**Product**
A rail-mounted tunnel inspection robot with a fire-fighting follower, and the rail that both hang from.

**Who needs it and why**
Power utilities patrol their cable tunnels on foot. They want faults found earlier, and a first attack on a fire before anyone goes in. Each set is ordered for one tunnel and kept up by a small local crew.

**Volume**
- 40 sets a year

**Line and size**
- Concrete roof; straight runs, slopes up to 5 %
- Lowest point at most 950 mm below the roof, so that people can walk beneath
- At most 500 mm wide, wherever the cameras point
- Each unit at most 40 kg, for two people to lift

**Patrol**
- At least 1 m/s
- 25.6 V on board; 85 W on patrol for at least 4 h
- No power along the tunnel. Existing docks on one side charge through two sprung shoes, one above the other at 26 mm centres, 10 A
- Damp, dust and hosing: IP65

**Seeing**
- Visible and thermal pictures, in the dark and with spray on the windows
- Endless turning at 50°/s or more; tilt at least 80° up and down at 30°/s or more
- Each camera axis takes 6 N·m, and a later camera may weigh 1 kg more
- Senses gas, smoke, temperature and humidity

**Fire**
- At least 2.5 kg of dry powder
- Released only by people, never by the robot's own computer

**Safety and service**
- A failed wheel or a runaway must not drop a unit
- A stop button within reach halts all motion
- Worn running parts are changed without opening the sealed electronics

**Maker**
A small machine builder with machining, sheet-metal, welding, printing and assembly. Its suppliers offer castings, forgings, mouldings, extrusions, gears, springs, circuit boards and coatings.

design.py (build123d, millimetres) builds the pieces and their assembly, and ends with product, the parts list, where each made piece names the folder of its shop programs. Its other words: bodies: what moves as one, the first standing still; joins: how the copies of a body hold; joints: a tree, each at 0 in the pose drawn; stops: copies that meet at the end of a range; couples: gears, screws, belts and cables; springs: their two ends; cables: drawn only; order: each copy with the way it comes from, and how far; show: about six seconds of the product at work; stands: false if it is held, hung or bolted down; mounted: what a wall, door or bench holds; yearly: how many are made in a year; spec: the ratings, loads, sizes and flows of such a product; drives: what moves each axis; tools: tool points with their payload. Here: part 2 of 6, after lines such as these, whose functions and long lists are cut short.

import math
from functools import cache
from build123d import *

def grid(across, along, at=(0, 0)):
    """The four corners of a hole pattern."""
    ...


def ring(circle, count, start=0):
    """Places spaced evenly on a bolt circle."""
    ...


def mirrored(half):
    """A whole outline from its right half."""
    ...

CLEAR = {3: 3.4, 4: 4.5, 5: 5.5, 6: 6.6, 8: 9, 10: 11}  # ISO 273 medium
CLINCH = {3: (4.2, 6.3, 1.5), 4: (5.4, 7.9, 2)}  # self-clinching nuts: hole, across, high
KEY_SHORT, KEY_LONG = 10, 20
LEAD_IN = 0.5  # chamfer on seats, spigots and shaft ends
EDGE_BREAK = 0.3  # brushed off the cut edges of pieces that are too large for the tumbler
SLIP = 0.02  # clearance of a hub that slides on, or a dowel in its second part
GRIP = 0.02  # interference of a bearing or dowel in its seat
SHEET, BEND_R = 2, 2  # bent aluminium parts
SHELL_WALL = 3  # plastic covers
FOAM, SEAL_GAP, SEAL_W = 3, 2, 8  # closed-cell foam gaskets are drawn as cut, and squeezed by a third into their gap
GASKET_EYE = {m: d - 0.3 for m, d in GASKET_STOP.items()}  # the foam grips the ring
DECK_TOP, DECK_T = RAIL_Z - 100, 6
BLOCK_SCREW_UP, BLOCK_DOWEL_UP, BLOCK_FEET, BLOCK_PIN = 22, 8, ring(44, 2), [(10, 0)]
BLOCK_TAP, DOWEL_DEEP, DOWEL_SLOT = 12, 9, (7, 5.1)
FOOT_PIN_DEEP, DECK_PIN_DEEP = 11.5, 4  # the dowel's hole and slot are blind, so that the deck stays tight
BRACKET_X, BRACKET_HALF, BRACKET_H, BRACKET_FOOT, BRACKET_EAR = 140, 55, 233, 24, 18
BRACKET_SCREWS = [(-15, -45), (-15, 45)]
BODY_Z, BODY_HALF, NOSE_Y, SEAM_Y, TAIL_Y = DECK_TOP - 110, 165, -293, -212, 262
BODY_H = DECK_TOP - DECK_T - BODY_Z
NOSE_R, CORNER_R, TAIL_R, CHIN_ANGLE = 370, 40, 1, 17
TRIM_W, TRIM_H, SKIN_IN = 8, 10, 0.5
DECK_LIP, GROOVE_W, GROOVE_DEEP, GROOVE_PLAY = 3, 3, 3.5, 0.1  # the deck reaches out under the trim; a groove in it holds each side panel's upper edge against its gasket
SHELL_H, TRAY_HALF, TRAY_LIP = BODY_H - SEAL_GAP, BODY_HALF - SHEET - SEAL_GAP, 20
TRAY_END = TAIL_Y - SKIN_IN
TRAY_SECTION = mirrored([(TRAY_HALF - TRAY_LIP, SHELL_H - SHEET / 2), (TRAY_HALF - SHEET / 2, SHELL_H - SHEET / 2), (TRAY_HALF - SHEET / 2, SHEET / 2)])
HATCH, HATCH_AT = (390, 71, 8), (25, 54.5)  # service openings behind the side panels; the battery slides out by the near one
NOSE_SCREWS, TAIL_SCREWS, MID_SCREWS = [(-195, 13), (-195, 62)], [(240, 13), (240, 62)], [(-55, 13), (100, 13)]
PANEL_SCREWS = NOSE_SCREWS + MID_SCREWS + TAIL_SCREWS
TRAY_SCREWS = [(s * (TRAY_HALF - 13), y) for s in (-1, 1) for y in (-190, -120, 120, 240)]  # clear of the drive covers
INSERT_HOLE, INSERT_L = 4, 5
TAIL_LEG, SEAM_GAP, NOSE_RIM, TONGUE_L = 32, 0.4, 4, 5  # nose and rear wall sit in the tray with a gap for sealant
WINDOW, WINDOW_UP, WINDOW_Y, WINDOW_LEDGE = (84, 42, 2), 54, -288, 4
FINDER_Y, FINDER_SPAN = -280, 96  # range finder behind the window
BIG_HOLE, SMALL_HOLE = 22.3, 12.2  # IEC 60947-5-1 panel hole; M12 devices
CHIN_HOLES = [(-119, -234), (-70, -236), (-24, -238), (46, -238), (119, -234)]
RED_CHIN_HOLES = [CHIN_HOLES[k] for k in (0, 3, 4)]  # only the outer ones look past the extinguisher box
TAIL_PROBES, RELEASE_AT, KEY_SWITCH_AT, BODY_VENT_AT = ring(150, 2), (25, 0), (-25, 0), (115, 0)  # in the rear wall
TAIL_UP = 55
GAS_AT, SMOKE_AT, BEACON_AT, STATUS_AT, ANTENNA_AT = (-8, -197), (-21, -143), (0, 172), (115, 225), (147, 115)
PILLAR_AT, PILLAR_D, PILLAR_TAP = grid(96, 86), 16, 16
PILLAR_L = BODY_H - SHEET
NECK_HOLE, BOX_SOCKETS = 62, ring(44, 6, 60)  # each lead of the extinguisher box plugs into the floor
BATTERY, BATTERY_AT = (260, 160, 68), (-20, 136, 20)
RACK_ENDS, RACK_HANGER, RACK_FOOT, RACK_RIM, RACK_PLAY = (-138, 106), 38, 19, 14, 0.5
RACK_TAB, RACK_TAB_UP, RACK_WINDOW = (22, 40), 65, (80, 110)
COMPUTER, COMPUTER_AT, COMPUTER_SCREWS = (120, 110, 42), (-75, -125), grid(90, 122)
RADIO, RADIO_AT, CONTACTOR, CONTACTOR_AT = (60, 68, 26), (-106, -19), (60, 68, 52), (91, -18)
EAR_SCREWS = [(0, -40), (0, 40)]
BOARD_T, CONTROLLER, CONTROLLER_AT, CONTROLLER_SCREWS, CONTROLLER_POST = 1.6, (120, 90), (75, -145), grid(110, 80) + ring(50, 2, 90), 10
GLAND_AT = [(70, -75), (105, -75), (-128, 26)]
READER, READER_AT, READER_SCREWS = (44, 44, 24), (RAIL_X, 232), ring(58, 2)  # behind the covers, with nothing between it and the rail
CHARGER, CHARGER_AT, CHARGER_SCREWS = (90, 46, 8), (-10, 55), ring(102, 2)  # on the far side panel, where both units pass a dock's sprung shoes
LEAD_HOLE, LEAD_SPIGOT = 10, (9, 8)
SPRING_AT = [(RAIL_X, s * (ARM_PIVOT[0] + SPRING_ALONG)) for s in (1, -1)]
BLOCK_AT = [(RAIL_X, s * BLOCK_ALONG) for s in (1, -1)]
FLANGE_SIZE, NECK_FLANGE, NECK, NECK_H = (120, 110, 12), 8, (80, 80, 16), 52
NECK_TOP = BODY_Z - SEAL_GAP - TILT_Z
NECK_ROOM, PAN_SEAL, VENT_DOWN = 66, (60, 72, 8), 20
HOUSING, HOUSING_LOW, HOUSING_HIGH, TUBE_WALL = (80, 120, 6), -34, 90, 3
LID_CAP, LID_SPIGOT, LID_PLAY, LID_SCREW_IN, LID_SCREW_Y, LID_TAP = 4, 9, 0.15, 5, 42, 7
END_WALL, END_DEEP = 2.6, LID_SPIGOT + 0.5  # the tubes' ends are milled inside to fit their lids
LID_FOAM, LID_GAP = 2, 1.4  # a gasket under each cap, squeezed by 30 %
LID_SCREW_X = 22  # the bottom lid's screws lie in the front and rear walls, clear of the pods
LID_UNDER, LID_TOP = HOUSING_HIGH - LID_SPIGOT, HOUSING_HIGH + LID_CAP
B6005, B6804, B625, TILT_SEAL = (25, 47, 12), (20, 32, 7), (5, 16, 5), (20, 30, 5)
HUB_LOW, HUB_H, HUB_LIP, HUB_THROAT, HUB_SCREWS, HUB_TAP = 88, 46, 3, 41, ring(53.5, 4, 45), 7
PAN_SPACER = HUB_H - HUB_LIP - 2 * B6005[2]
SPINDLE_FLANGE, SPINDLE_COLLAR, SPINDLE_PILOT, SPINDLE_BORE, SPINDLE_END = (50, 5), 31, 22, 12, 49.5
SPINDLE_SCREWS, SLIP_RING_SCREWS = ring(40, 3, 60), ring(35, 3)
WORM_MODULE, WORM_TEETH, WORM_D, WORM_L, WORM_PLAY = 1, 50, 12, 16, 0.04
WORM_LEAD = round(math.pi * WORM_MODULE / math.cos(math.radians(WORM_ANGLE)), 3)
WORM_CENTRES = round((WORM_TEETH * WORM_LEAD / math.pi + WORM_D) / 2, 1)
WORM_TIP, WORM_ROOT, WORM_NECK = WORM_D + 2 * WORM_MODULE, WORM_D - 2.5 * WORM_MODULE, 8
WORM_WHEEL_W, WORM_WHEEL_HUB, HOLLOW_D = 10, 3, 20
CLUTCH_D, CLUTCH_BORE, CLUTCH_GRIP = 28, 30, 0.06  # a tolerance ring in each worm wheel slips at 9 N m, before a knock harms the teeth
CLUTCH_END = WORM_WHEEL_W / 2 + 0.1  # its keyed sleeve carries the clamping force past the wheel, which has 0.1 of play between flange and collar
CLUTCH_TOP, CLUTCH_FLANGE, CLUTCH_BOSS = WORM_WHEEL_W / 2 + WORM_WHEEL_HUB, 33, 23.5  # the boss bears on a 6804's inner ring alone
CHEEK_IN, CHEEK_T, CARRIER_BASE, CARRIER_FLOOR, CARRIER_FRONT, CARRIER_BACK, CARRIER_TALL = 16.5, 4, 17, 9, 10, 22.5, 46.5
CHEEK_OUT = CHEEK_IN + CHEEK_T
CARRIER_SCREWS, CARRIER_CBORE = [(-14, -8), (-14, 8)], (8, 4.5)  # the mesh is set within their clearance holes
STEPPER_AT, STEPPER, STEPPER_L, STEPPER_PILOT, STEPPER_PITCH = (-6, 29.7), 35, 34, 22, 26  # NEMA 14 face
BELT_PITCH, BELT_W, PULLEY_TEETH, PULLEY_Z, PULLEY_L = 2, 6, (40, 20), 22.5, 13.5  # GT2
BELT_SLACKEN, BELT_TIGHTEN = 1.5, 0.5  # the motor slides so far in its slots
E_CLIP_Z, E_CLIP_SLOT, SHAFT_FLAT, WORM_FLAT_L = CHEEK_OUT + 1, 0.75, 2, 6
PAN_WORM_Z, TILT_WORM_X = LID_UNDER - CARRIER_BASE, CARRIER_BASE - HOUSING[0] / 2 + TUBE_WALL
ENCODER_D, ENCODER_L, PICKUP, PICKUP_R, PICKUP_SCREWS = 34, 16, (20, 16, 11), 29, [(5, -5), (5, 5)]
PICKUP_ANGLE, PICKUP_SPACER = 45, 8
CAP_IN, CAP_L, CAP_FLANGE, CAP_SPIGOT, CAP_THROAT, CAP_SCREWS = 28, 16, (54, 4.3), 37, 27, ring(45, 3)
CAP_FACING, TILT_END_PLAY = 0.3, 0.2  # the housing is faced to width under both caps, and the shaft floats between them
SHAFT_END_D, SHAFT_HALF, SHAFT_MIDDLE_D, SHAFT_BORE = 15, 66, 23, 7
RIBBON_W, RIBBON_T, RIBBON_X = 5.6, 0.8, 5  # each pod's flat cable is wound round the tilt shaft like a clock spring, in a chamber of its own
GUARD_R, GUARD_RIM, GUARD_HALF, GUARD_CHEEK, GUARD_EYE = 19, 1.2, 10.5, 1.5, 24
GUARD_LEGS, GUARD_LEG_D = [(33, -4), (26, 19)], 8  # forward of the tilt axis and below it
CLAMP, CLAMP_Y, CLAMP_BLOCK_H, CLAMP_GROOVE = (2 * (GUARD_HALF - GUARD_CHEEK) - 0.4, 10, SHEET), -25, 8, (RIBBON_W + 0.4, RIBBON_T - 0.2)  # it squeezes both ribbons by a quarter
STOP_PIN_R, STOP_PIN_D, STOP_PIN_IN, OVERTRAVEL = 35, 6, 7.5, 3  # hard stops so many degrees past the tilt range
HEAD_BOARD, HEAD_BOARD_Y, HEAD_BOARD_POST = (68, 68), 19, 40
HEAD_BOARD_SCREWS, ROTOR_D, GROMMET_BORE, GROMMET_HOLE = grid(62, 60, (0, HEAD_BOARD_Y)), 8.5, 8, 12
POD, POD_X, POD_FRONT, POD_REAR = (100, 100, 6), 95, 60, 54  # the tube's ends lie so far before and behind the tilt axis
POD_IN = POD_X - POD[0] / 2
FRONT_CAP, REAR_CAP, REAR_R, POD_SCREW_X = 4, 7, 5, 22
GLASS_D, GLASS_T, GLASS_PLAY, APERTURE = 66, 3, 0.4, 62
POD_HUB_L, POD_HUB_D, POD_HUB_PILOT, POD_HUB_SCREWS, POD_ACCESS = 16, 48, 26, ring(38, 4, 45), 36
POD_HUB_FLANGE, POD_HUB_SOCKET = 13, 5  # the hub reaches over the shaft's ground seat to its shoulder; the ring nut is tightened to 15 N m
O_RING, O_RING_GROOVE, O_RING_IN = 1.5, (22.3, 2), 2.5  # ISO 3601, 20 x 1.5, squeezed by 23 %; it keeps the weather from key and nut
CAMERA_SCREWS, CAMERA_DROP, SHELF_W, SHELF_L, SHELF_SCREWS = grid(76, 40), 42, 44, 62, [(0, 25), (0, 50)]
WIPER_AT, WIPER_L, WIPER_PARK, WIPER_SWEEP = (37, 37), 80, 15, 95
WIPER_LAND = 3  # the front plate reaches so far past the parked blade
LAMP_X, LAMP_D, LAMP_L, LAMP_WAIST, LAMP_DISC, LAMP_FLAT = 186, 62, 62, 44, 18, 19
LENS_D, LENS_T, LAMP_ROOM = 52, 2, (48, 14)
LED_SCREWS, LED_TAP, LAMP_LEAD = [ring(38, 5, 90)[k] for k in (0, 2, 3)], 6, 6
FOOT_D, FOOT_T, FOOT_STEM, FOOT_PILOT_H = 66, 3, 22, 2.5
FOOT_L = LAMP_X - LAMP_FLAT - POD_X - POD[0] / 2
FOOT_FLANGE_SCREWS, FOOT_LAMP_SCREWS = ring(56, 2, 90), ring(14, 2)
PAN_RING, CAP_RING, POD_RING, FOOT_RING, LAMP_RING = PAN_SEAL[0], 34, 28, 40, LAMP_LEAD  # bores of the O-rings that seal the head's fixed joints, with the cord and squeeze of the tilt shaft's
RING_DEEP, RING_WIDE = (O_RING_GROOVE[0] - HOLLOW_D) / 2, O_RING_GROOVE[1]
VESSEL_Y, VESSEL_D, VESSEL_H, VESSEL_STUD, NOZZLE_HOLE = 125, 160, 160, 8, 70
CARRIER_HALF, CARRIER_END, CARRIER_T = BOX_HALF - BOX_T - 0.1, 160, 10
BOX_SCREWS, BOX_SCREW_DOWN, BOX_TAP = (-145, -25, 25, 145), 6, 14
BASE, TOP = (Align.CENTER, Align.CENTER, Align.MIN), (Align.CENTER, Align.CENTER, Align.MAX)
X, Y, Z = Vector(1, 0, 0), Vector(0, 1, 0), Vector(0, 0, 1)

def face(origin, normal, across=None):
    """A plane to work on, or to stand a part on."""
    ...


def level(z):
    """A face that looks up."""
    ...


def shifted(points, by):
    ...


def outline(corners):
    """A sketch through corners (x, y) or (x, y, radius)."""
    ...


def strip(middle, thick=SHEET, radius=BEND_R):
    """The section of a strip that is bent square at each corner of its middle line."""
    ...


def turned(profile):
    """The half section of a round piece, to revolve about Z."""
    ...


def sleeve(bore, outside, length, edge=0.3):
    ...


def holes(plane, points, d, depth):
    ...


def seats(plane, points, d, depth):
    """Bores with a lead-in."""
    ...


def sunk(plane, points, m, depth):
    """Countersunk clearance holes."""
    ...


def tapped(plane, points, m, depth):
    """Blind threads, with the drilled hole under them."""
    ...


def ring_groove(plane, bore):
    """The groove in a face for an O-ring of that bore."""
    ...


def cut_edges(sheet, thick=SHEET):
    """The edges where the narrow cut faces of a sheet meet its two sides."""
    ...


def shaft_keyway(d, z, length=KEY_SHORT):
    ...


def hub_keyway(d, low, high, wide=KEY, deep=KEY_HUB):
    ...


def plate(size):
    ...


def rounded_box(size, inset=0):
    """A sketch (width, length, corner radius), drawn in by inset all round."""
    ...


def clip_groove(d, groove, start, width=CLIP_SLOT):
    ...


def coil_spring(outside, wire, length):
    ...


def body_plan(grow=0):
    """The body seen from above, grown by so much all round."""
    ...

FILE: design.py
DECK_UP, DECK_DOWN = level(DECK_T), face((0, 0, 0), -Z, X)
DECK_BLOCK_SCREWS = [at for block in BLOCK_AT for at in shifted(BLOCK_FEET, block)]
DECK_DOWEL, DECK_SLOT = (shifted(BLOCK_PIN, block) for block in BLOCK_AT)
PANEL_GROOVE = (TRAY_END - SEAM_Y + GROOVE_W + 1, GROOVE_W)
PANEL_GROOVES = shifted(ring(2 * (BODY_HALF + GROOVE_PLAY) - GROOVE_W, 2), (0, (SEAM_Y + TRAY_END) / 2))
RACK_HALF = BATTERY[1] / 2 + RACK_PLAY + SHEET / 2
RACK_SCREWS = [(x, s * (RACK_HALF + 11)) for x in (RACK_ENDS[0] + RACK_HANGER / 2, RACK_ENDS[1] - RACK_HANGER / 2) for s in (1, -1)]


def deck_threads(computer):
    """Tapped holes of the deck, by size."""
    units = shifted(READER_SCREWS, READER_AT) + shifted(EAR_SCREWS, RADIO_AT) + shifted(EAR_SCREWS, CONTACTOR_AT)
    return {3: shifted(CONTROLLER_SCREWS, CONTROLLER_AT), 4: units + shifted(BRACKET_SCREWS, (BRACKET_X, 0)) + shifted(COMPUTER_SCREWS, COMPUTER_AT) * computer,
            5: shifted(RACK_SCREWS, (0, BATTERY_AT[1])), 16: GLAND_AT}


def deck(computer):
    with BuildPart() as chassis:
        extrude(body_plan(DECK_LIP), DECK_T)
        with BuildSketch(), Locations(*PANEL_GROOVES):
            SlotOverall(*PANEL_GROOVE, rotation=90)
        extrude(amount=GROOVE_DEEP, mode=Mode.SUBTRACT)
        for m, points in deck_threads(computer).items():
            holes(DECK_UP, points, m, DECK_T)
        holes(DECK_UP, [READER_AT], LEAD_HOLE, DECK_T)
        holes(DECK_UP, DECK_BLOCK_SCREWS, CLEAR[6], DECK_T)
        holes(DECK_UP, DECK_DOWEL, 5 + SLIP, DECK_PIN_DEEP)
        with BuildSketch(DECK_UP), Locations(*DECK_SLOT):
            SlotOverall(*DOWEL_SLOT, rotation=90)
        extrude(amount=-DECK_PIN_DEEP, mode=Mode.SUBTRACT)
        sunk(DECK_UP, PILLAR_AT, 6, DECK_T)
        sunk(DECK_UP, TRAY_SCREWS, 4, DECK_T)
        sunk(DECK_DOWN, SPRING_AT, 6, DECK_T)
    return chassis.part


@cache
def make_deck():
    return deck(True)


@cache
def make_red_deck():
    return deck(False)


@cache
def make_trim():
    """A rubber bumper round the deck's edge; water drips off it, clear of the shell's seam."""
    with BuildPart() as trim:
        extrude(body_plan(TRIM_W), TRIM_H)
        extrude(body_plan(DECK_LIP), TRIM_H, mode=Mode.SUBTRACT)
    return trim.part


@cache
def make_deck_gasket():
    """It lies on the nose's rim, the tray's lips and the rear wall."""
    def beside(half):
        with BuildSketch() as strips:
            with Locations(*ring(BODY_HALF + half, 2)), Locations((0, SEAM_Y)):
                Rectangle(BODY_HALF - half, TAIL_Y - SEAM_Y, align=(Align.CENTER, Align.MIN))
        return strips.sketch

    with BuildPart() as gasket:
        with BuildSketch():
            add(body_plan(-SKIN_IN) - beside(TRAY_HALF))
            add(body_plan(-SKIN_IN - SEAL_W) - Pos(0, -SEAL_W) * beside(TRAY_HALF - TRAY_LIP), mode=Mode.SUBTRACT)
        extrude(amount=FOAM)
        holes(level(FOAM), TRAY_SCREWS, GASKET_EYE[4], FOAM)
    return gasket.part


TRAY_SIDES = [face((s * TRAY_HALF, 0, 0), X * s, Y * s) for s in (1, -1)]


def floor_holes(white):
    """Openings in the tray's floor, by size."""
    if white:
        return {CLEAR[6]: PILLAR_AT, NECK_HOLE: [(0, 0)], SMALL_HOLE: [GAS_AT, SMOKE_AT, BEACON_AT, STATUS_AT, ANTENNA_AT]}
    return {CLEAR[6]: PILLAR_AT, SMALL_HOLE: [ANTENNA_AT, *BOX_SOCKETS]}


def tray(white):
    with BuildPart() as shell:
        with BuildSketch(Plane.XZ.offset(-TRAY_END)):
            add(strip(TRAY_SECTION))
        extrude(amount=TRAY_END - SEAM_Y)
        with BuildSketch(Plane.YZ):
            with Locations(HATCH_AT):
                RectangleRounded(*HATCH)
        extrude(amount=TRAY_HALF, both=True, mode=Mode.SUBTRACT)
        chamfer(cut_edges(shell), EDGE_BREAK)
        holes(TRAY_SIDES[0], NOSE_SCREWS + TAIL_SCREWS, CLEAR[3], 2 * TRAY_HALF)
        holes(TRAY_SIDES[0], MID_SCREWS, CLINCH[3][0], 2 * TRAY_HALF)
        holes(level(SHELL_H), TRAY_SCREWS, CLINCH[4][0], SHEET)
        for d, points in floor_holes(white).items():
            holes(level(SHEET), points, d, SHEET)
    return shell.part


@cache
def make_tray():
    return tray(True)


@cache
def make_red_tray():
    return tray(False)


@cache
def make_side_panel():
    """Its upper edge is hooked into the deck's groove; the screws then draw it onto its gasket."""
    with BuildPart() as panel:
        with Locations((SEAM_Y, 1)):
            Box(TRAY_END - SEAM_Y, BODY_H + GROOVE_DEEP - 1 - SKIN_IN, SHEET, align=Align.MIN)
        chamfer(cut_edges(panel), EDGE_BREAK)
        holes(level(SHEET), PANEL_SCREWS, CLEAR[3], SHEET)
    return panel.part


@cache
def make_charging_panel():
    with BuildPart() as panel:
        add(make_side_panel())
        holes(level(SHEET), [CHARGER_AT], LEAD_HOLE, SHEET)
        holes(level(SHEET), shifted(CHARGER_SCREWS, CHARGER_AT), CLINCH[4][0], SHEET)
    return panel.part


@cache
def make_side_gasket():
    """A narrow frame round the service opening, with an eye at each screw."""
    front, rear = NOSE_SCREWS[0][0], TAIL_SCREWS[0][0]
    with BuildPart() as gasket:
        with BuildSketch():
            with Locations(((front + rear) / 2, HATCH_AT[1])):
                RectangleRounded(rear - front + 2 * SEAL_W + 2, HATCH[1] + 2 * SEAL_W, 3)
            with Locations(*PANEL_SCREWS):
                Circle(SEAL_W)
            with Locations(HATCH_AT):
                RectangleRounded(*HATCH, mode=Mode.SUBTRACT)
        extrude(amount=FOAM)
        holes(level(FOAM), PANEL_SCREWS, GASKET_EYE[3], FOAM)
    return gasket.part


TAIL_HALF = TRAY_HALF - SHEET
TAIL_SECTION = mirrored([(TAIL_HALF - SHEET / 2, -TAIL_LEG), (TAIL_HALF - SHEET / 2, -SHEET / 2)])
TAIL_LOW, TAIL_HIGH = SHEET + BEND_R, SHELL_H - SHEET - BEND_R
TAIL_TONGUES = [(2 * (TAIL_HALF - 6), SHEET + SEAM_GAP, SHELL_H - SHEET - SEAM_GAP), (2 * (TRAY_HALF - TRAY_LIP - SEAM_GAP), TAIL_LOW, SHELL_H)]
TAIL_HOLES = shifted(TAIL_SCREWS, (-TRAY_END, 0))
TAIL_FACE = face((0, 0, TAIL_UP), Y, -X)


def tail_openings(white):
    """Holes for the probes, the socket that lifts the brake, the vent, and the follower's arming switch, by size."""
    return {BIG_HOLE: TAIL_PROBES + [KEY_SWITCH_AT] * (not white), SMALL_HOLE: [RELEASE_AT, BODY_VENT_AT]}


def rear_wall(white):
    with BuildPart() as wall:
        with BuildSketch(level(TAIL_LOW)):
            add(strip(TAIL_SECTION))
        extrude(amount=TAIL_HIGH - TAIL_LOW)
        for wide, low, high in TAIL_TONGUES:  # these close the gaps to floor and deck
            with Locations((0, -SHEET / 2, low)):
                Box(wide, SHEET, high - low, align=BASE)
        chamfer(cut_edges(wall), EDGE_BREAK)
        holes(Plane.YZ.offset(TAIL_HALF), TAIL_HOLES, CLINCH[3][0], 2 * TAIL_HALF)
        for d, points in tail_openings(white).items():
            holes(TAIL_FACE, points, d, SHEET)
    return wall.part


@cache
def make_rear_wall():
    return rear_wall(True)


@cache
def make_red_rear_wall():
    return rear_wall(False)


CHIN = face((0, SEAM_Y, 0), Vector(0, 0, -1).rotate(Axis.X, -CHIN_ANGLE), X)


NOSE_END = Plane.XZ.offset(SEAM_GAP - SEAM_Y)
TONGUE_IN, TONGUE_UP = TAIL_HALF - SEAM_GAP - SHELL_WALL, SHEET + SEAM_GAP + SHELL_WALL
TONGUE_SECTION = mirrored([(TONGUE_IN + SHELL_WALL / 2, TAIL_HIGH), (TONGUE_IN + SHELL_WALL / 2, TONGUE_UP - SHELL_WALL / 2)])


def on_slope(slope, x, y):
    """The plane of a sloping face, at the place that lies over x, y."""
    return slope.shift_origin(Axis((x, y, 0), Z).intersect(slope))


def nose_shell(chin_holes):
    wide, high, thick = WINDOW
    with BuildPart() as nose:
        extrude(body_plan(-SKIN_IN), SHELL_H)
        split(bisect_by=NOSE_END)
        split(bisect_by=CHIN, keep=Keep.BOTTOM)
        chin = nose.faces().filter_by(lambda f: f.normal_at().dot(CHIN.z_dir) > 0.999)[0]
        fillet(chin.edges().sort_by(Axis.Y)[:-1], SHELL_WALL)
        with BuildPart(mode=Mode.SUBTRACT):
            extrude(body_plan(-SKIN_IN - SHELL_WALL), BODY_H)
            split(bisect_by=CHIN.offset(-SHELL_WALL), keep=Keep.BOTTOM)
            with BuildSketch(NOSE_END):  # leaves a rim round the open end
                add(outline(mirrored([(BODY_HALF, 0), (BODY_HALF, BODY_H), (TONGUE_IN, BODY_H), (TONGUE_IN, TONGUE_UP, 1)])))
            extrude(amount=NOSE_RIM, mode=Mode.SUBTRACT)
        with BuildSketch(NOSE_END):
            add(strip(TONGUE_SECTION, SHELL_WALL, 1))
        extrude(amount=-TONGUE_L)
        with BuildPart():  # frame behind the window
            with Locations((0, FINDER_Y, WINDOW_UP)):
                Box(FINDER_SPAN + 12, 20, high + 8, align=(Align.CENTER, Align.MAX, Align.CENTER))
            extrude(body_plan(-SKIN_IN - 1), BODY_H, mode=Mode.INTERSECT)
        with BuildSketch(face((0, WINDOW_Y, WINDOW_UP), -Y, X)):
            RectangleRounded(wide + GLASS_PLAY, high + GLASS_PLAY, thick)
        extrude(amount=10, mode=Mode.SUBTRACT)
        with BuildSketch(face((0, WINDOW_Y, WINDOW_UP), Y, X)):
            RectangleRounded(wide - 2 * WINDOW_LEDGE, high - 2 * WINDOW_LEDGE, thick)
        extrude(amount=10, mode=Mode.SUBTRACT)
        holes(face((0, FINDER_Y, WINDOW_UP), Y, X), ring(FINDER_SPAN, 2), INSERT_HOLE, INSERT_L + 1)
        for s in (1, -1):  # lugs that reach into the tray
            for y, up in NOSE_SCREWS:
                with Locations((s * (TAIL_HALF - 4), (SEAM_Y + y) / 2, up + 1)):
                    Box(8, y - SEAM_Y + 16, 14)
                with Locations((s * (TAIL_HALF - 2), SEAM_Y - 4 - SEAM_GAP, up + 1)):
                    Box(12, 8, 14)
                holes(face((s * TAIL_HALF, y, up), X * s), [(0, 0)], INSERT_HOLE, 8)
        for x, y in chin_holes:
            holes(on_slope(CHIN, x, y), [(0, 0)], BIG_HOLE, SHELL_WALL)
    return nose.part


@cache
def make_nose():
    return nose_shell(CHIN_HOLES)


@cache
def make_red_nose():
    return nose_shell(RED_CHIN_HOLES)


@cache
def make_nose_window():
    with BuildPart() as window:
        extrude(rounded_box(WINDOW), WINDOW[2])
    return window.part


PILLAR = [(0, 0), (PILLAR_D, 0, LEAD_IN), (PILLAR_D, PILLAR_L, LEAD_IN), (0, PILLAR_L)]


@cache
def make_pillar():
    with BuildPart() as pillar:
        revolve(turned(PILLAR), Axis.Z)
        tapped(level(PILLAR_L), [(0, 0)], 6, PILLAR_TAP)
        tapped(face((0, 0, 0), -Z), [(0, 0)], 6, PILLAR_TAP)
    return pillar.part


BATTERY_END = BATTERY_AT[0] + BATTERY[0] / 2
RACK_SECTION = mirrored([(RACK_HALF + RACK_FOOT, BODY_H - SHEET / 2), (RACK_HALF, BODY_H - SHEET / 2), (RACK_HALF, BATTERY_AT[2] - SHEET / 2)])
RACK_TAB_SECTION = [(RACK_ENDS[1] - SHEET, -RACK_HALF), (BATTERY_END - SHEET / 2, -RACK_HALF), (BATTERY_END - SHEET / 2, -RACK_HALF - RACK_TAB[0])]
RACK_TAB_FACE, RACK_TAB_SCREWS = face((BATTERY_END, -RACK_HALF - 13, RACK_TAB_UP), X, Y), ring(24, 2, 90)
RACK_MIDDLE, RACK_GAP = sum(RACK_ENDS) / 2, RACK_ENDS[1] - RACK_ENDS[0] - 2 * RACK_HANGER
RACK_WINDOWS = shifted(ring(110, 2), (RACK_MIDDLE, 0))


@cache
def make_battery_rack():
    """It hangs from the deck. The battery slides in between its rims, and is screwed to its tab."""
    with BuildPart() as rack:
        with BuildSketch(Plane.YZ.offset(RACK_ENDS[0])):
            add(strip(RACK_SECTION))
        extrude(amount=RACK_ENDS[1] - RACK_ENDS[0])
        with Locations((RACK_MIDDLE, 0, BATTERY_AT[2] + RACK_RIM)):
            Box(RACK_GAP, 2 * (RACK_HALF + RACK_FOOT), BODY_H, align=BASE, mode=Mode.SUBTRACT)
        with BuildSketch(level(BATTERY_AT[2])), Locations(*RACK_WINDOWS):
            RectangleRounded(*RACK_WINDOW, 8)
        extrude(amount=-SHEET, mode=Mode.SUBTRACT)
        with BuildSketch(level(RACK_TAB_UP)):
            add(strip(RACK_TAB_SECTION))
        extrude(amount=RACK_TAB[1] / 2, both=True)
        holes(level(BODY_H), RACK_SCREWS, CLEAR[5], SHEET)
        holes(RACK_TAB_FACE, RACK_TAB_SCREWS, CLINCH[4][0], SHEET)
    return rack.part


@cache
def make_controller_board():
    with BuildPart() as board:
        extrude(rounded_box((*CONTROLLER, 3)), BOARD_T)
        holes(level(BOARD_T), CONTROLLER_SCREWS, 3.2, BOARD_T)
    return board.part


# ================================================================ head: pan axis
@cache
def make_head_gasket():
    with BuildPart() as gasket:
        extrude(rounded_box(FLANGE_SIZE), FOAM)
        holes(level(FOAM), PILLAR_AT, GASKET_EYE[6], FOAM)
        holes(level(FOAM), [(0, 0)], NECK_HOLE, FOAM)
    return gasket.part


NECK_VENT, NECK_BACK = face((0, -NECK[1] / 2, VENT_DOWN), -Y, X), face((0, 0, 0), -Z, -X)


@cache
def make_neck():
    """Its flange lies on z = 0; it hangs the other way up."""
    mouth = level(NECK_H)
    with BuildPart() as neck:
        extrude(rounded_box(FLANGE_SIZE), NECK_FLANGE)
        extrude(rounded_box(NECK), NECK_H)
        holes(mouth, [(0, 0)], NECK_ROOM, NECK_H - NECK_FLANGE)
        seats(mouth, [(0, 0)], *PAN_SEAL[1:])
        seats(level(NECK_FLANGE), [(0, 0)], SPINDLE_PILOT + SLIP, NECK_FLANGE)
        sunk(NECK_BACK, SPINDLE_SCREWS, 4, NECK_FLANGE)
        holes(NECK_BACK, SLIP_RING_SCREWS, 3, NECK_FLANGE)
        holes(level(NECK_FLANGE), PILLAR_AT, CLEAR[6], NECK_FLANGE)
        holes(NECK_VENT, [(0, 0)], 6, 10)
    return neck.part


PAN_NUT_Z, SPINDLE_SEAT, SPINDLE_TOP = PAN_WORM_Z - CLUTCH_TOP, NECK_TOP - NECK_FLANGE, NECK_TOP - 0.5
PAN_KEY_Z, UPPER_BEARING_TOP = HUB_LOW - ENCODER_L, HUB_LOW + HUB_H - HUB_LIP  # one key holds the clutch sleeve and the encoder ring
SPINDLE = [(SPINDLE_BORE, SPINDLE_END, LEAD_IN), (HOLLOW_D, SPINDLE_END, 1), *clip_groove(HOLLOW_D, HOLLOW_D - 1.6, PAN_NUT_Z - 1, 2), (HOLLOW_D, HUB_LOW + 0.5), (B6005[0], HUB_LOW + 0.5, LEAD_IN),
           (B6005[0], UPPER_BEARING_TOP), (SPINDLE_COLLAR, UPPER_BEARING_TOP, LEAD_IN), (SPINDLE_COLLAR, SPINDLE_SEAT - SPINDLE_FLANGE[1]), (SPINDLE_FLANGE[0], SPINDLE_SEAT - SPINDLE_FLANGE[1]),
           (SPINDLE_FLANGE[0], SPINDLE_SEAT, LEAD_IN), (SPINDLE_PILOT, SPINDLE_SEAT), (SPINDLE_PILOT, SPINDLE_TOP, LEAD_IN), (SPINDLE_BORE, SPINDLE_TOP, LEAD_IN)]


@cache
def make_pan_spindle():
    with BuildPart() as spindle:
        revolve(turned(SPINDLE), Axis.Z)
        shaft_keyway(HOLLOW_D, PAN_KEY_Z, KEY_LONG)
        holes(level(SPINDLE_SEAT), SPINDLE_SCREWS, 4, SPINDLE_FLANGE[1])
    return spindle.part


PAN_HUB = [(B6005[1] - GRIP, 0, LEAD_IN), (PAN_SEAL[0], 0, LEAD_IN), (PAN_SEAL[0], HUB_H, 1), (HUB_THROAT, HUB_H), (HUB_THROAT, HUB_H - HUB_LIP), (B6005[1] - GRIP, HUB_H - HUB_LIP)]
INNER_SPACER, OUTER_SPACER = sleeve(B6005[0] + 0.1, 31, PAN_SPACER), sleeve(HUB_THROAT, B6005[1] - 0.1, PAN_SPACER)


@cache
def make_pan_hub():
    with BuildPart() as hub:
        revolve(turned(PAN_HUB), Axis.Z)
        tapped(face((0, 0, 0), -Z, X), HUB_SCREWS, 3, HUB_TAP)
    return hub.part


@cache
def make_inner_spacer():
    with BuildPart() as spacer:
        revolve(turned(INNER_SPACER), Axis.Z)
    return spacer.part


@cache
def make_outer_spacer():
    with BuildPart() as spacer:
        revolve(turned(OUTER_SPACER), Axis.Z)
    return spacer.part

def sized_tube(size, low, high):
    """Extruded tube, milled inside at both ends."""
    with BuildPart() as tube:
        with BuildSketch(level(low)):
            add(rounded_box(size))
            add(rounded_box(size, TUBE_WALL), mode=Mode.SUBTRACT)
        extrude(amount=high - low)
        with BuildSketch(level(low), level(high - END_DEEP)):
            add(rounded_box(size, END_WALL))
        extrude(amount=END_DEEP, mode=Mode.SUBTRACT)
    return tube.part


def lid_edges(size, cap, axis, along):
    """Where the screws through a tube's walls enter the spigot of its lid."""
    half = size[axis.Y > 0] / 2 - END_WALL - LID_PLAY
    return [(face(axis * (s * half) + Z * (cap + LID_SCREW_IN), axis * s, Z.cross(axis)), ring(2 * along, 2)) for s in (1, -1)]


def lid(size, cap, axis, along):
    """A cap on z = 0 and a spigot above it that enters a tube; the tube ends at z = cap."""
    with BuildPart() as plug:
        extrude(rounded_box(size), cap - LID_GAP)
        extrude(rounded_box(size, END_WALL + LID_PLAY), cap + LID_SPIGOT)
        chamfer(plug.edges().group_by(Axis.Z)[-1], LEAD_IN)
        for edge, points in lid_edges(size, cap, axis, along):
            tapped(edge, points, 3, LID_TAP)
    return plug.part


def lid_gasket(size):
    with BuildPart() as gasket:
        extrude(rounded_box(size), LID_FOAM)
        extrude(rounded_box(size, END_WALL + LID_PLAY), LID_FOAM, mode=Mode.SUBTRACT)
    return gasket.part


@cache
def make_housing_gasket():
    return lid_gasket(HOUSING)


@cache
def make_pod_gasket():
    return lid_gasket(POD)


LID_T, POST_TAP = LID_CAP + LID_SPIGOT, 7
HUB_RECESS = LID_TOP - HUB_LOW
PAN_GROOVE_D, PAN_GROOVE_FROM = PAN_RING + 2 * RING_DEEP, (HUB_RECESS - RING_WIDE) / 2
LID_CARRIER_SCREWS = [(z, x - WORM_CENTRES) for x, z in CARRIER_SCREWS]
LID_PICKUP_SCREWS = [(y, PICKUP_R + x) for x, y in PICKUP_SCREWS]
LID_OUTSIDE = face((0, 0, 0), -Z, -X)


@cache
def make_top_lid():
    """Carries the pan hub, the pan drive and the head board."""
    with BuildPart() as top:
        add(lid(HOUSING, LID_CAP, X, LID_SCREW_Y))
        holes(level(LID_T), [(0, 0)], HUB_THROAT, LID_T)
        seats(LID_OUTSIDE, [(0, 0)], PAN_SEAL[0] + SLIP, HUB_RECESS)
        holes(LID_OUTSIDE.offset(-PAN_GROOVE_FROM), [(0, 0)], PAN_GROOVE_D, RING_WIDE)
        sunk(level(LID_T), HUB_SCREWS, 3, LID_T)
        holes(LID_OUTSIDE, LID_CARRIER_SCREWS, CLEAR[4], LID_T)
        holes(LID_OUTSIDE, LID_CARRIER_SCREWS, *CARRIER_CBORE)
        sunk(LID_OUTSIDE, LID_PICKUP_SCREWS, 3, LID_T)
        tapped(level(LID_T), HEAD_BOARD_SCREWS, 3, POST_TAP)
    return top.part


BOTTOM_POCKET, REAR_POCKET = (HOUSING[0] - 16, HOUSING[1] - 28, 8), (POD[0] - 16, POD[1] - 28, 8)


@cache
def make_bottom_lid():
    with BuildPart() as bottom:
        add(lid(HOUSING, LID_CAP, Y, LID_SCREW_X))
        with BuildSketch(level(LID_CAP)):
            RectangleRounded(*BOTTOM_POCKET)
        extrude(amount=LID_SPIGOT, mode=Mode.SUBTRACT)
    return bottom.part


@cache
def make_head_board():
    with BuildPart() as board:
        with BuildSketch():
            with Locations((0, HEAD_BOARD_Y)):
                RectangleRounded(*HEAD_BOARD, 3)
        extrude(amount=BOARD_T)
        holes(level(BOARD_T), HEAD_BOARD_SCREWS, 3.2, BOARD_T)
        holes(level(BOARD_T), [(0, 0)], GROMMET_HOLE, BOARD_T)
    return board.part


# ================================================================ head: worm drive, one for each axis
CARRIER_SECTION = [(-CARRIER_BASE, -CHEEK_OUT), (CARRIER_FRONT, -CHEEK_OUT), (CARRIER_FRONT, -CHEEK_IN), (-CARRIER_FLOOR, -CHEEK_IN, 7), (-CARRIER_FLOOR, CHEEK_IN, 7),
                   (CARRIER_TALL, CHEEK_IN), (CARRIER_TALL, CHEEK_OUT), (-CARRIER_BASE, CHEEK_OUT)]
CARRIER_UNDER = face((0, -CARRIER_BASE, 0), -Y, X)
STEPPER_SCREWS = grid(STEPPER_PITCH, STEPPER_PITCH, STEPPER_AT)
SLOT_RUN, SLOT_SHIFT = BELT_SLACKEN + BELT_TIGHTEN, (0, (BELT_TIGHTEN - BELT_SLACKEN) / 2)
MOTOR_SLOTS = {STEPPER_PILOT + 0.4: shifted([STEPPER_AT], SLOT_SHIFT), CLEAR[3]: shifted(STEPPER_SCREWS, SLOT_SHIFT)}


@cache
def make_worm_carrier():
    """The worm lies along Z, its wheel toward +X, the motor toward +Y."""
    with BuildPart() as carrier:
        with BuildSketch(Plane.YZ.offset(-CARRIER_BACK)):
            add(outline(CARRIER_SECTION))
        extrude(amount=CARRIER_BACK + CARRIER_FRONT)
        holes(level(CHEEK_OUT), [(0, 0)], B625[1] - GRIP / 2, 2 * CHEEK_OUT)
        with BuildSketch(level(CHEEK_OUT)):
            for wide, points in MOTOR_SLOTS.items():
                with Locations(*points):
                    SlotCenterToCenter(SLOT_RUN, wide, rotation=90)
        extrude(amount=-CHEEK_T, mode=Mode.SUBTRACT)
        holes(CARRIER_UNDER, CARRIER_SCREWS, 4, CARRIER_BASE - CARRIER_FLOOR)
    return carrier.part


WORM_LOW, WORM_HIGH = -E_CLIP_Z - 2.5, PULLEY_Z + PULLEY_L
WORM_BLANK = [(0, WORM_LOW), (B625[0], WORM_LOW, 0.3), *clip_groove(B625[0], 4, -E_CLIP_Z - E_CLIP_SLOT, E_CLIP_SLOT), (B625[0], -CHEEK_IN), (WORM_NECK, -CHEEK_IN), (WORM_NECK, -WORM_L / 2), (WORM_TIP, -WORM_L / 2, 1),
              (WORM_TIP, WORM_L / 2, 1), (WORM_NECK, WORM_L / 2), (WORM_NECK, CHEEK_IN), (B625[0], CHEEK_IN), *clip_groove(B625[0], 4, E_CLIP_Z, E_CLIP_SLOT), (B625[0], WORM_HIGH, 0.3), (0, WORM_HIGH)]


def worm_gap(radius):
    """Width of the worm's groove at that radius."""
    return WORM_LEAD / 2 + WORM_PLAY + 2 * (radius - WORM_D / 2) * math.tan(math.radians(20))


@cache
def make_worm():
    """Single start, right hand; on +X a groove lies at z = 0, and so does the flat for the pulley's set screw."""
    inner, outer = WORM_ROOT / 2, WORM_TIP / 2 + 0.3
    with BuildSketch(Plane.XZ) as gap:
        Polygon((inner, -worm_gap(inner) / 2), (outer, -worm_gap(outer) / 2), (outer, worm_gap(outer) / 2), (inner, worm_gap(inner) / 2), align=None)
    turn = Solid.sweep(gap.sketch.face(), Wire(Edge.make_helix(WORM_LEAD, WORM_LEAD, WORM_D / 2)), is_frenet=True)
    with BuildPart() as worm:
        revolve(turned(WORM_BLANK), Axis.Z)
        for k in range(-3, 3):
            with Locations((0, 0, k * WORM_LEAD)):
                add(turn, mode=Mode.SUBTRACT)
        with Locations((SHAFT_FLAT, 0, WORM_HIGH)):
            Box(1, B625[0], WORM_FLAT_L, align=(Align.MIN, Align.CENTER, Align.MAX), mode=Mode.SUBTRACT)
    return worm.part


CLUTCH_BACK = [(CLUTCH_FLANGE, CLUTCH_TOP - 0.5), (CLUTCH_BOSS, CLUTCH_TOP - 0.5), (CLUTCH_BOSS, CLUTCH_TOP), (HOLLOW_D + SLIP, CLUTCH_TOP, 0.3)]
CLUTCH_SLEEVE = [(HOLLOW_D + SLIP, -CLUTCH_END, 0.3), (CLUTCH_D, -CLUTCH_END, LEAD_IN), (CLUTCH_D, WORM_WHEEL_W / 2), (CLUTCH_FLANGE, WORM_WHEEL_W / 2), *CLUTCH_BACK]
CLUTCH_COLLAR = [(HOLLOW_D + SLIP, CLUTCH_END, 0.3), (CLUTCH_FLANGE, CLUTCH_END), *CLUTCH_BACK]


@cache
def make_clutch_sleeve():
    """The worm wheel's middle lies at z = 0."""
    with BuildPart() as clutch:
        revolve(turned(CLUTCH_SLEEVE), Axis.Z)
        hub_keyway(HOLLOW_D, -CLUTCH_END, CLUTCH_TOP)
    return clutch.part


@cache
def make_clutch_collar():
    """Closes the sleeve's open end, so that neither wheel nor ring can walk while the clutch slips."""
    with BuildPart() as collar:
        revolve(turned(CLUTCH_COLLAR), Axis.Z)
    return collar.part


# ================================================================ head: tilt axis and pods
HOUSING_SIDES = [face((s * HOUSING[0] / 2, 0, 0), X * s, -Y) for s in (1, -1)]  # across points forward on both
PICKUP_TURN = Rot(0, 0, -PICKUP_ANGLE)
WALL_PICKUP_SCREWS = [tuple((PICKUP_TURN * Pos(PICKUP_R + x, y)).position)[:2] for x, y in PICKUP_SCREWS]
STOP_ANGLE = math.radians(90 + OVERTRAVEL) + 2 * math.asin(STOP_PIN_D / 2 / STOP_PIN_R)
WALL_STOP_PINS = [(s * STOP_PIN_R * math.sin(STOP_ANGLE), -STOP_PIN_R * math.cos(STOP_ANGLE)) for s in (1, -1)]
WALL_CARRIER_SCREWS = [(x - WORM_CENTRES, z) for x, z in CARRIER_SCREWS]
HOUSING_ENDS, BOTTOM_LID_SCREWS = [face((0, s * HOUSING[1] / 2, HOUSING_LOW + LID_SCREW_IN), Y * s, X) for s in (1, -1)], ring(2 * LID_SCREW_X, 2)


def wall_lid_screws(s):
    return shifted(ring(2 * LID_SCREW_Y, 2), (0, -s * (HOUSING_HIGH - LID_SCREW_IN)))


@cache
def make_centre_housing():
    right, left = HOUSING_SIDES
    with BuildPart() as housing:
        add(sized_tube(HOUSING, HOUSING_LOW, HOUSING_HIGH))
        for wall, s in zip(HOUSING_SIDES, (1, -1)):
            holes(wall, [(0, 0)], CAP_FLANGE[0] + 0.4, CAP_FACING)
            seats(wall.offset(-CAP_FACING), [(0, 0)], CAP_SPIGOT + SLIP, TUBE_WALL)
            holes(wall, CAP_SCREWS, 3, TUBE_WALL)
            sunk(wall, wall_lid_screws(s), 3, TUBE_WALL)
        for wall in HOUSING_ENDS:
            sunk(wall, BOTTOM_LID_SCREWS, 3, TUBE_WALL)
        sunk(right, WALL_PICKUP_SCREWS + GUARD_LEGS, 3, TUBE_WALL)
        holes(right, WALL_STOP_PINS, STOP_PIN_D - GRIP, TUBE_WALL)
        holes(left, WALL_CARRIER_SCREWS, CLEAR[4], TUBE_WALL)
    return housing.part


CAP_SEAT = (B6804[1] + SLIP / 2, B6804[2] + TILT_END_PLAY / 2)
CAP_GROOVE_D, CAP_GROOVE_FROM = CAP_SPIGOT - 2 * RING_DEEP, CAP_L - CAP_FLANGE[1] - LEAD_IN - RING_WIDE
BEARING_CAP = [(CAP_SEAT[0], 0, LEAD_IN), (CAP_SPIGOT, 0, LEAD_IN), *clip_groove(CAP_SPIGOT, CAP_GROOVE_D, CAP_GROOVE_FROM, RING_WIDE),
               (CAP_SPIGOT, CAP_L - CAP_FLANGE[1]), (CAP_FLANGE[0], CAP_L - CAP_FLANGE[1]), (CAP_FLANGE[0], CAP_L, 0.3), (TILT_SEAL[1], CAP_L, LEAD_IN),
               (TILT_SEAL[1], CAP_L - TILT_SEAL[2]), (CAP_THROAT, CAP_L - TILT_SEAL[2]), (CAP_THROAT, CAP_SEAT[1]), CAP_SEAT]


@cache
def make_bearing_cap():
    with BuildPart() as cap:
        revolve(turned(BEARING_CAP), Axis.Z)
        sunk(level(CAP_L), CAP_SCREWS, 3, CAP_FLANGE[1])
    return cap.part


POD_SHOULDER, NUT_OUT = POD_IN + POD_HUB_SOCKET, POD_IN + POD_HUB_L
POD_KEY_OUT, TILT_KEY_X = (POD_SHOULDER + NUT_OUT) / 2, CAP_IN - ENCODER_L / 2
SHAFT_END = [(HOLLOW_D, POD_SHOULDER - 1), (HOLLOW_D - 2 * LEAD_IN, POD_SHOULDER), (SHAFT_END_D, POD_SHOULDER), *clip_groove(SHAFT_END_D, SHAFT_END_D - 1.6, NUT_OUT - 1, 2), (SHAFT_END_D, SHAFT_HALF, 1), (SHAFT_BORE, SHAFT_HALF, LEAD_IN)]
WHEEL_SHOULDER, RING_SHOULDER, CLUTCH_KEY_X = TILT_WORM_X + CLUTCH_TOP, CAP_IN - ENCODER_L, TILT_WORM_X + 1
TILT_SHAFT = [*[(c[0], -c[1], *c[2:]) for c in SHAFT_END[::-1]], (HOLLOW_D, WHEEL_SHOULDER), (SHAFT_MIDDLE_D, WHEEL_SHOULDER), (SHAFT_MIDDLE_D, RING_SHOULDER), (HOLLOW_D, RING_SHOULDER), *SHAFT_END]
TILT_KEYS = [(SHAFT_END_D, POD_KEY_OUT), (SHAFT_END_D, -POD_KEY_OUT), (HOLLOW_D, TILT_KEY_X), (HOLLOW_D, CLUTCH_KEY_X)]
CABLE_SLOT, LINER_WALL = (20, SHAFT_BORE - 1), 0.8


@cache
def make_tilt_shaft():
    with BuildPart() as shaft:
        revolve(turned(TILT_SHAFT), Axis.Z)
        for d, along in TILT_KEYS:
            shaft_keyway(d, along)
        with BuildSketch(face((0, 0, 0), X, Z)):
            SlotOverall(*CABLE_SLOT)  # the pods' cables enter here
        extrude(amount=SHAFT_MIDDLE_D, mode=Mode.SUBTRACT)
    return shaft.part


GUARD_SIDE, GUARD_FOOT = face((0, 0, 0), X, -Y), HOUSING_SIDES[0].offset(-TUBE_WALL)
CLAMP_SEAT = face((0, CLAMP_Y, GUARD_RIM - GUARD_R), -Z, X)


@cache
def make_cable_guard():
    """A drum round the tilt shaft that keeps both coils from the gears and from each other. The ribbons are fed in by its window, and wound up by turning the shaft."""
    block_at = (-CLAMP_Y, GUARD_R - GUARD_RIM - CLAMP_BLOCK_H / 2)
    with BuildPart() as guard:
        with BuildSketch(GUARD_SIDE):
            Circle(GUARD_R)
            Rectangle(block_at[0] + CLAMP[1] / 2, GUARD_R - GUARD_RIM, align=Align.MIN)
        extrude(amount=GUARD_HALF, both=True)
        with BuildSketch(GUARD_SIDE.offset(GUARD_CHEEK / 2), GUARD_SIDE.offset(GUARD_CHEEK - GUARD_HALF)):  # the chambers, and their window round the clamp's block
            Circle(GUARD_R - GUARD_RIM)
            Rectangle(2 * GUARD_R, GUARD_R, align=Align.MIN)
            with Locations(block_at):
                RectangleRounded(CLAMP[1], CLAMP_BLOCK_H, 1.5, mode=Mode.SUBTRACT)
        extrude(amount=GUARD_HALF - 1.5 * GUARD_CHEEK, mode=Mode.SUBTRACT)
        with BuildSketch(GUARD_SIDE.offset(GUARD_HALF - GUARD_CHEEK)):
            Polygon((0, 0), *GUARD_LEGS, align=None)
            offset(amount=GUARD_LEG_D / 2 + 1)
        extrude(amount=GUARD_CHEEK)
        with BuildSketch(GUARD_FOOT), Locations(*GUARD_LEGS):
            Circle(GUARD_LEG_D / 2)
        extrude(amount=GUARD_HALF - GUARD_FOOT.origin.X)
        holes(GUARD_SIDE.offset(GUARD_HALF), [(0, 0)], GUARD_EYE, 2 * GUARD_HALF)
        with Locations(CLAMP_SEAT), Locations(*ring(2 * RIBBON_X, 2)):
            Box(CLAMP_GROOVE[0], CLAMP[1], CLAMP_GROOVE[1], align=TOP, mode=Mode.SUBTRACT)
        for seat, points in ((GUARD_FOOT, GUARD_LEGS), (CLAMP_SEAT, [(0, 0)])):
            holes(seat, points, INSERT_HOLE, INSERT_L + 1)
    return guard.part


@cache
def make_cable_clamp():
    with BuildPart() as clamp:
        extrude(plate(CLAMP), CLAMP[2])
        holes(level(CLAMP[2]), [(0, 0)], CLEAR[3], CLAMP[2])
    return clamp.part


POD_INNER, POD_OUTER = face((-POD[0] / 2, 0, 0), -X, Z), face((POD[0] / 2, 0, 0), X, Z)
POD_WALLS = [face((0, s * POD[1] / 2, 0), Y * s, Z) for s in (1, -1)]
POD_END_SCREWS = [(z, x) for z in (POD_FRONT - LID_SCREW_IN, LID_SCREW_IN - POD_REAR) for x in (-POD_SCREW_X, POD_SCREW_X)]
POD_PIN = [(0, STOP_PIN_R)]


@cache
def make_pod_tube():
    """It looks along +Z; the tilt axis is X."""
    with BuildPart() as tube:
        add(sized_tube(POD, -POD_REAR, POD_FRONT))
        holes(POD_INNER, [(0, 0)], POD_HUB_PILOT + SLIP, TUBE_WALL)
        sunk(POD_INNER, POD_HUB_SCREWS, 3, TUBE_WALL)
        holes(POD_INNER, POD_PIN, STOP_PIN_D - GRIP, TUBE_WALL)
        seats(POD_OUTER, [(0, 0)], POD_ACCESS, TUBE_WALL)
        ring_groove(POD_OUTER, FOOT_RING)
        holes(POD_OUTER, FOOT_FLANGE_SCREWS, 3, TUBE_WALL)
        for wall in POD_WALLS:
            sunk(wall, POD_END_SCREWS, 3, TUBE_WALL)
    return tube.part


O_RING_FROM = O_RING_IN - O_RING_GROOVE[1] / 2
POD_HUB_FACE = face((0, 0, TUBE_WALL), -Z, X)
POD_HUB = [(HOLLOW_D + SLIP, 0, 0.3), (POD_HUB_PILOT, 0, LEAD_IN), (POD_HUB_PILOT, TUBE_WALL), (POD_HUB_D, TUBE_WALL), (POD_HUB_D, POD_HUB_FLANGE, LEAD_IN), (POD_HUB_PILOT, POD_HUB_FLANGE),
           (POD_HUB_PILOT, POD_HUB_L, 0.3), (SHAFT_END_D + SLIP, POD_HUB_L, 0.3), (SHAFT_END_D + SLIP, POD_HUB_SOCKET, 0.3), (HOLLOW_D + SLIP, POD_HUB_SOCKET),
           *clip_groove(HOLLOW_D + SLIP, O_RING_GROOVE[0], O_RING_FROM, O_RING_GROOVE[1])[::-1]]


@cache
def make_pod_hub():
    with BuildPart() as hub:
        revolve(turned(POD_HUB), Axis.Z)
        hub_keyway(SHAFT_END_D, 0, POD_HUB_L)
        ring_groove(POD_HUB_FACE, POD_RING)
        holes(level(POD_HUB_FLANGE), POD_HUB_SCREWS, 3, POD_HUB_FLANGE - TUBE_WALL)
    return hub.part


FRONT_T = FRONT_CAP + LID_SPIGOT
FRONT_WIPER, WIPER_NOSE, WIPER_LUG = [(-WIPER_AT[0], WIPER_AT[1])], 8, [(11.5, -5)]  # a screw through the motor's lug clocks its sweep


def camera_face():
    """The pod's outline, widened at the outer corner that the parked blade points to, so that the whole lip rests on it."""
    half, corner, park = POD[0] / 2, POD[2], math.radians(WIPER_PARK)
    edge = WIPER_AT[0] + WIPER_LAND / math.cos(park)
    root, tip = WIPER_AT[1] - (half - edge) / math.tan(park), edge + (WIPER_AT[1] + half) * math.tan(park)
    return outline([(half, -half, corner), (half, half, corner), (-half, half, corner), (-half, root, half), (-tip, -half, corner)])


@cache
def make_camera_front():
    """Both pods have it; the left one's is turned half round."""
    with BuildPart() as front:
        add(lid(POD, FRONT_CAP, Y, POD_SCREW_X))
        extrude(camera_face(), FRONT_CAP - LID_GAP, dir=Z)
        holes(level(FRONT_T), [(0, 0)], APERTURE, FRONT_T)
        holes(LID_OUTSIDE, [(0, 0)], GLASS_D + GLASS_PLAY, GLASS_T)
        tapped(level(FRONT_T), CAMERA_SCREWS, 3, LID_TAP)
        seats(level(FRONT_T), FRONT_WIPER, WIPER_NOSE, FRONT_T)
        tapped(level(FRONT_T), shifted(WIPER_LUG, FRONT_WIPER[0]), 3, LID_TAP)
    return front.part


@cache
def make_pod_back():
    with BuildPart() as back:
        add(lid(POD, REAR_CAP, Y, POD_SCREW_X))
        fillet(back.edges().group_by(Axis.Z)[0], REAR_R)
        with BuildSketch(level(REAR_CAP - 2)):
            RectangleRounded(*REAR_POCKET)
        extrude(amount=LID_SPIGOT + 2, mode=Mode.SUBTRACT)
    return back.part


MOUNT_HALF, MOUNT_TOP, MOUNT_FOOT = 44, 27, CAMERA_DROP - BEND_R - 4
MOUNT_OUTLINE = mirrored([(MOUNT_HALF, -MOUNT_FOOT, 3), (MOUNT_HALF, MOUNT_TOP, 2)])
MOUNT_SECTION = [(-MOUNT_FOOT, SHEET / 2), (-CAMERA_DROP - SHEET / 2, SHEET / 2), (-CAMERA_DROP - SHEET / 2, SHELF_L)]
SHELF = face((0, -CAMERA_DROP - SHEET, 0), -Y, X)


def mount_fork():
    with BuildSketch() as sketch:
        add(outline(MOUNT_OUTLINE))
        with Locations((0, MOUNT_TOP)):
            SlotCenterToCenter(2 * MOUNT_TOP, APERTURE, rotation=90, mode=Mode.SUBTRACT)
    return sketch.sketch


@cache
def make_camera_bracket():
    """Screwed to the front plate, so that the camera is located from its window."""
    with BuildPart() as bracket:
        extrude(mount_fork(), SHEET, dir=Z)
        with BuildSketch(Plane.YZ):
            add(strip(MOUNT_SECTION))
        extrude(amount=SHELF_W / 2, both=True)
        holes(level(SHEET), CAMERA_SCREWS, CLEAR[3], SHEET)
        holes(SHELF, SHELF_SCREWS, CLEAR[3], SHEET)
    return bracket.part


# the wiper's heights are from the glass
WIPER_HUB_D, WIPER_HUB_LOW, WIPER_FORK, WIPER_TOP, WIPER_BORE, WIPER_W = 16, 1, 6.5, 12, 4.1, 5
BLADE_FROM, WIPER_PIN, WIPER_PIN_Z, BLADE_ROCK = 16, 2.5, 9.5, (-2.7, 1.8)
WIPER_HINGE, BLADE_HINGE, WIPER_LIFT = (-4.5, WIPER_PIN_Z), (-(BLADE_FROM + WIPER_L) / 2, WIPER_PIN_Z), 7.2
WIPER_SPRING = (3.4, 0.4, 9, 12.5)  # outside, wire, coils, free length: 4 N as fitted, 14 N a metre along the blade
WIPER_SPRING_AT, WIPER_SPRING_Z, WIPER_SPRING_L, WIPER_POCKET = [(0, 5)], 2, 8, 3.7
WIPER_HUB = [(WIPER_BORE, WIPER_HUB_LOW), (WIPER_HUB_D, WIPER_HUB_LOW, 0.3), (WIPER_HUB_D, WIPER_TOP, LEAD_IN), (WIPER_BORE, WIPER_TOP)]
WIPER_ARM = [(7.5, 8), (7.5, WIPER_TOP, 1), (BLADE_HINGE[0] - 2.5, WIPER_TOP, 2), (BLADE_HINGE[0] - 2.5, 7, 2), (-2, 7)]
WIPER_SET_SCREW, WIPER_UNDER = face((WIPER_HUB_D / 2, 0, 3.7), X), face((0, 0, WIPER_FORK), -Z, -X)


@cache
def make_wiper_hub():
    with BuildPart() as hub:
        revolve(turned(WIPER_HUB), Axis.Z)
        with Locations((0, 0, WIPER_FORK)):
            Box(WIPER_W + 0.2, WIPER_HUB_D, WIPER_TOP, align=BASE, mode=Mode.SUBTRACT)
        holes(level(WIPER_FORK), WIPER_SPRING_AT, WIPER_POCKET, WIPER_FORK - WIPER_SPRING_Z)
        holes(Plane.YZ.offset(WIPER_HUB_D / 2), [WIPER_HINGE], WIPER_PIN + 0.05, WIPER_HUB_D)
        holes(WIPER_SET_SCREW, [(0, 0)], 3, WIPER_HUB_D / 2)
    return hub.part


@cache
def make_wiper_arm():
    """The spring pushes its tail up, and so its tip down."""
    with BuildPart() as arm:
        with BuildSketch(Plane.YZ):
            add(outline(WIPER_ARM))
        extrude(amount=WIPER_W / 2, both=True)
        holes(Plane.YZ.offset(WIPER_W / 2), [WIPER_HINGE, BLADE_HINGE], WIPER_PIN - GRIP, WIPER_W)
        holes(WIPER_UNDER, WIPER_SPRING_AT, WIPER_POCKET, WIPER_SPRING_Z + WIPER_SPRING_L - WIPER_FORK)
    return arm.part


@cache
def make_wiper_spring():
    return coil_spring(*WIPER_SPRING[:2], WIPER_SPRING_L)


LAMP_MID, LAMP_FLOOR = LAMP_L / 2, LAMP_L - LAMP_ROOM[1]
LAMP_BODY = [(0, 0), (LAMP_D - 2, 0, 2), (LAMP_D - 2, LAMP_DISC), (LAMP_WAIST, LAMP_DISC), (LAMP_WAIST, LAMP_L - LAMP_DISC), (LAMP_D, LAMP_L - LAMP_DISC), (LAMP_D, LAMP_L, 1.5), (LENS_D + GLASS_PLAY, LAMP_L),
             (LENS_D + GLASS_PLAY, LAMP_L - LENS_T), (LAMP_ROOM[0], LAMP_L - LENS_T), (LAMP_ROOM[0], LAMP_FLOOR), (0, LAMP_FLOOR)]
LAMP_SEAT = face((-LAMP_FLAT, 0, LAMP_MID), -X, Z)


@cache
def make_lamp_body():
    with BuildPart() as lamp:
        revolve(turned(LAMP_BODY), Axis.Z)
        with Locations(LAMP_SEAT):
            Box(LAMP_L - 2 * LAMP_DISC, LAMP_WAIST, 10, align=BASE, mode=Mode.SUBTRACT)
        tapped(LAMP_SEAT, FOOT_LAMP_SCREWS, 3, LID_TAP)
        holes(LAMP_SEAT, [(0, 0)], LAMP_LEAD, LAMP_FLAT)
        holes(level(LAMP_FLOOR), [(0, 0)], 2 * LAMP_LEAD, LAMP_FLOOR - LAMP_MID + LAMP_LEAD)
        tapped(level(LAMP_FLOOR), LED_SCREWS, 3, LED_TAP)
    return lamp.part


LAMP_RING_SEAT = LAMP_RING + 2 * O_RING
LAMP_FOOT = [(LAMP_LEAD, -FOOT_PILOT_H), (POD_ACCESS - 0.1, -FOOT_PILOT_H, LEAD_IN), (POD_ACCESS - 0.1, 0), (FOOT_D, 0), (FOOT_D, FOOT_T, LEAD_IN), (FOOT_STEM, FOOT_T), (FOOT_STEM, FOOT_L, LEAD_IN),
             (LAMP_RING_SEAT, FOOT_L), (LAMP_RING_SEAT, FOOT_L - RING_DEEP), (LAMP_LEAD, FOOT_L - RING_DEEP)]


@cache
def make_lamp_foot():
    """Closes the hole through which the pod's ring nut is tightened."""
    with BuildPart() as foot:
        revolve(turned(LAMP_FOOT), Axis.Z)
        holes(level(FOOT_T), FOOT_FLANGE_SCREWS, CLEAR[3], FOOT_T)
        holes(level(FOOT_L), FOOT_LAMP_SCREWS, CLEAR[3], FOOT_L + FOOT_PILOT_H)
    return foot.part


@cache
def make_lamp_lens():
    with BuildPart() as lens:
        Cylinder(LENS_D / 2, LENS_T, align=BASE)
    return lens.part


# ================================================================ extinguisher box
CARRIER_EDGES = [face((s * CARRIER_HALF, 0, CARRIER_T - BOX_SCREW_DOWN), X * s, Y) for s in (1, -1)]
CARRIER_EDGE_HOLES = [(y, 0) for y in BOX_SCREWS]
VESSEL_AT = [(0, -VESSEL_Y), (0, VESSEL_Y)]
CARRIER_WINDOWS = [((88, 88, 8), at) for at in grid(136, 204)] + [((48, 92, 8), at) for at in ring(176, 2)] + [((64, 64, 8), (0, 0))]


@cache
def make_vessel_carrier():
    with BuildPart() as carrier:
        with BuildSketch():
            RectangleRounded(2 * CARRIER_HALF, 2 * CARRIER_END, 6)
            for size, at in CARRIER_WINDOWS:
                with Locations(at):
                    RectangleRounded(*size, mode=Mode.SUBTRACT)
        extrude(amount=CARRIER_T)
        sunk(face((0, 0, 0), -Z, X), PILLAR_AT, 6, CARRIER_T)
        holes(level(CARRIER_T), VESSEL_AT, VESSEL_STUD, CARRIER_T)
        for edge in CARRIER_EDGES:
            tapped(edge, CARRIER_EDGE_HOLES, 4, BOX_TAP)
    return carrier.part
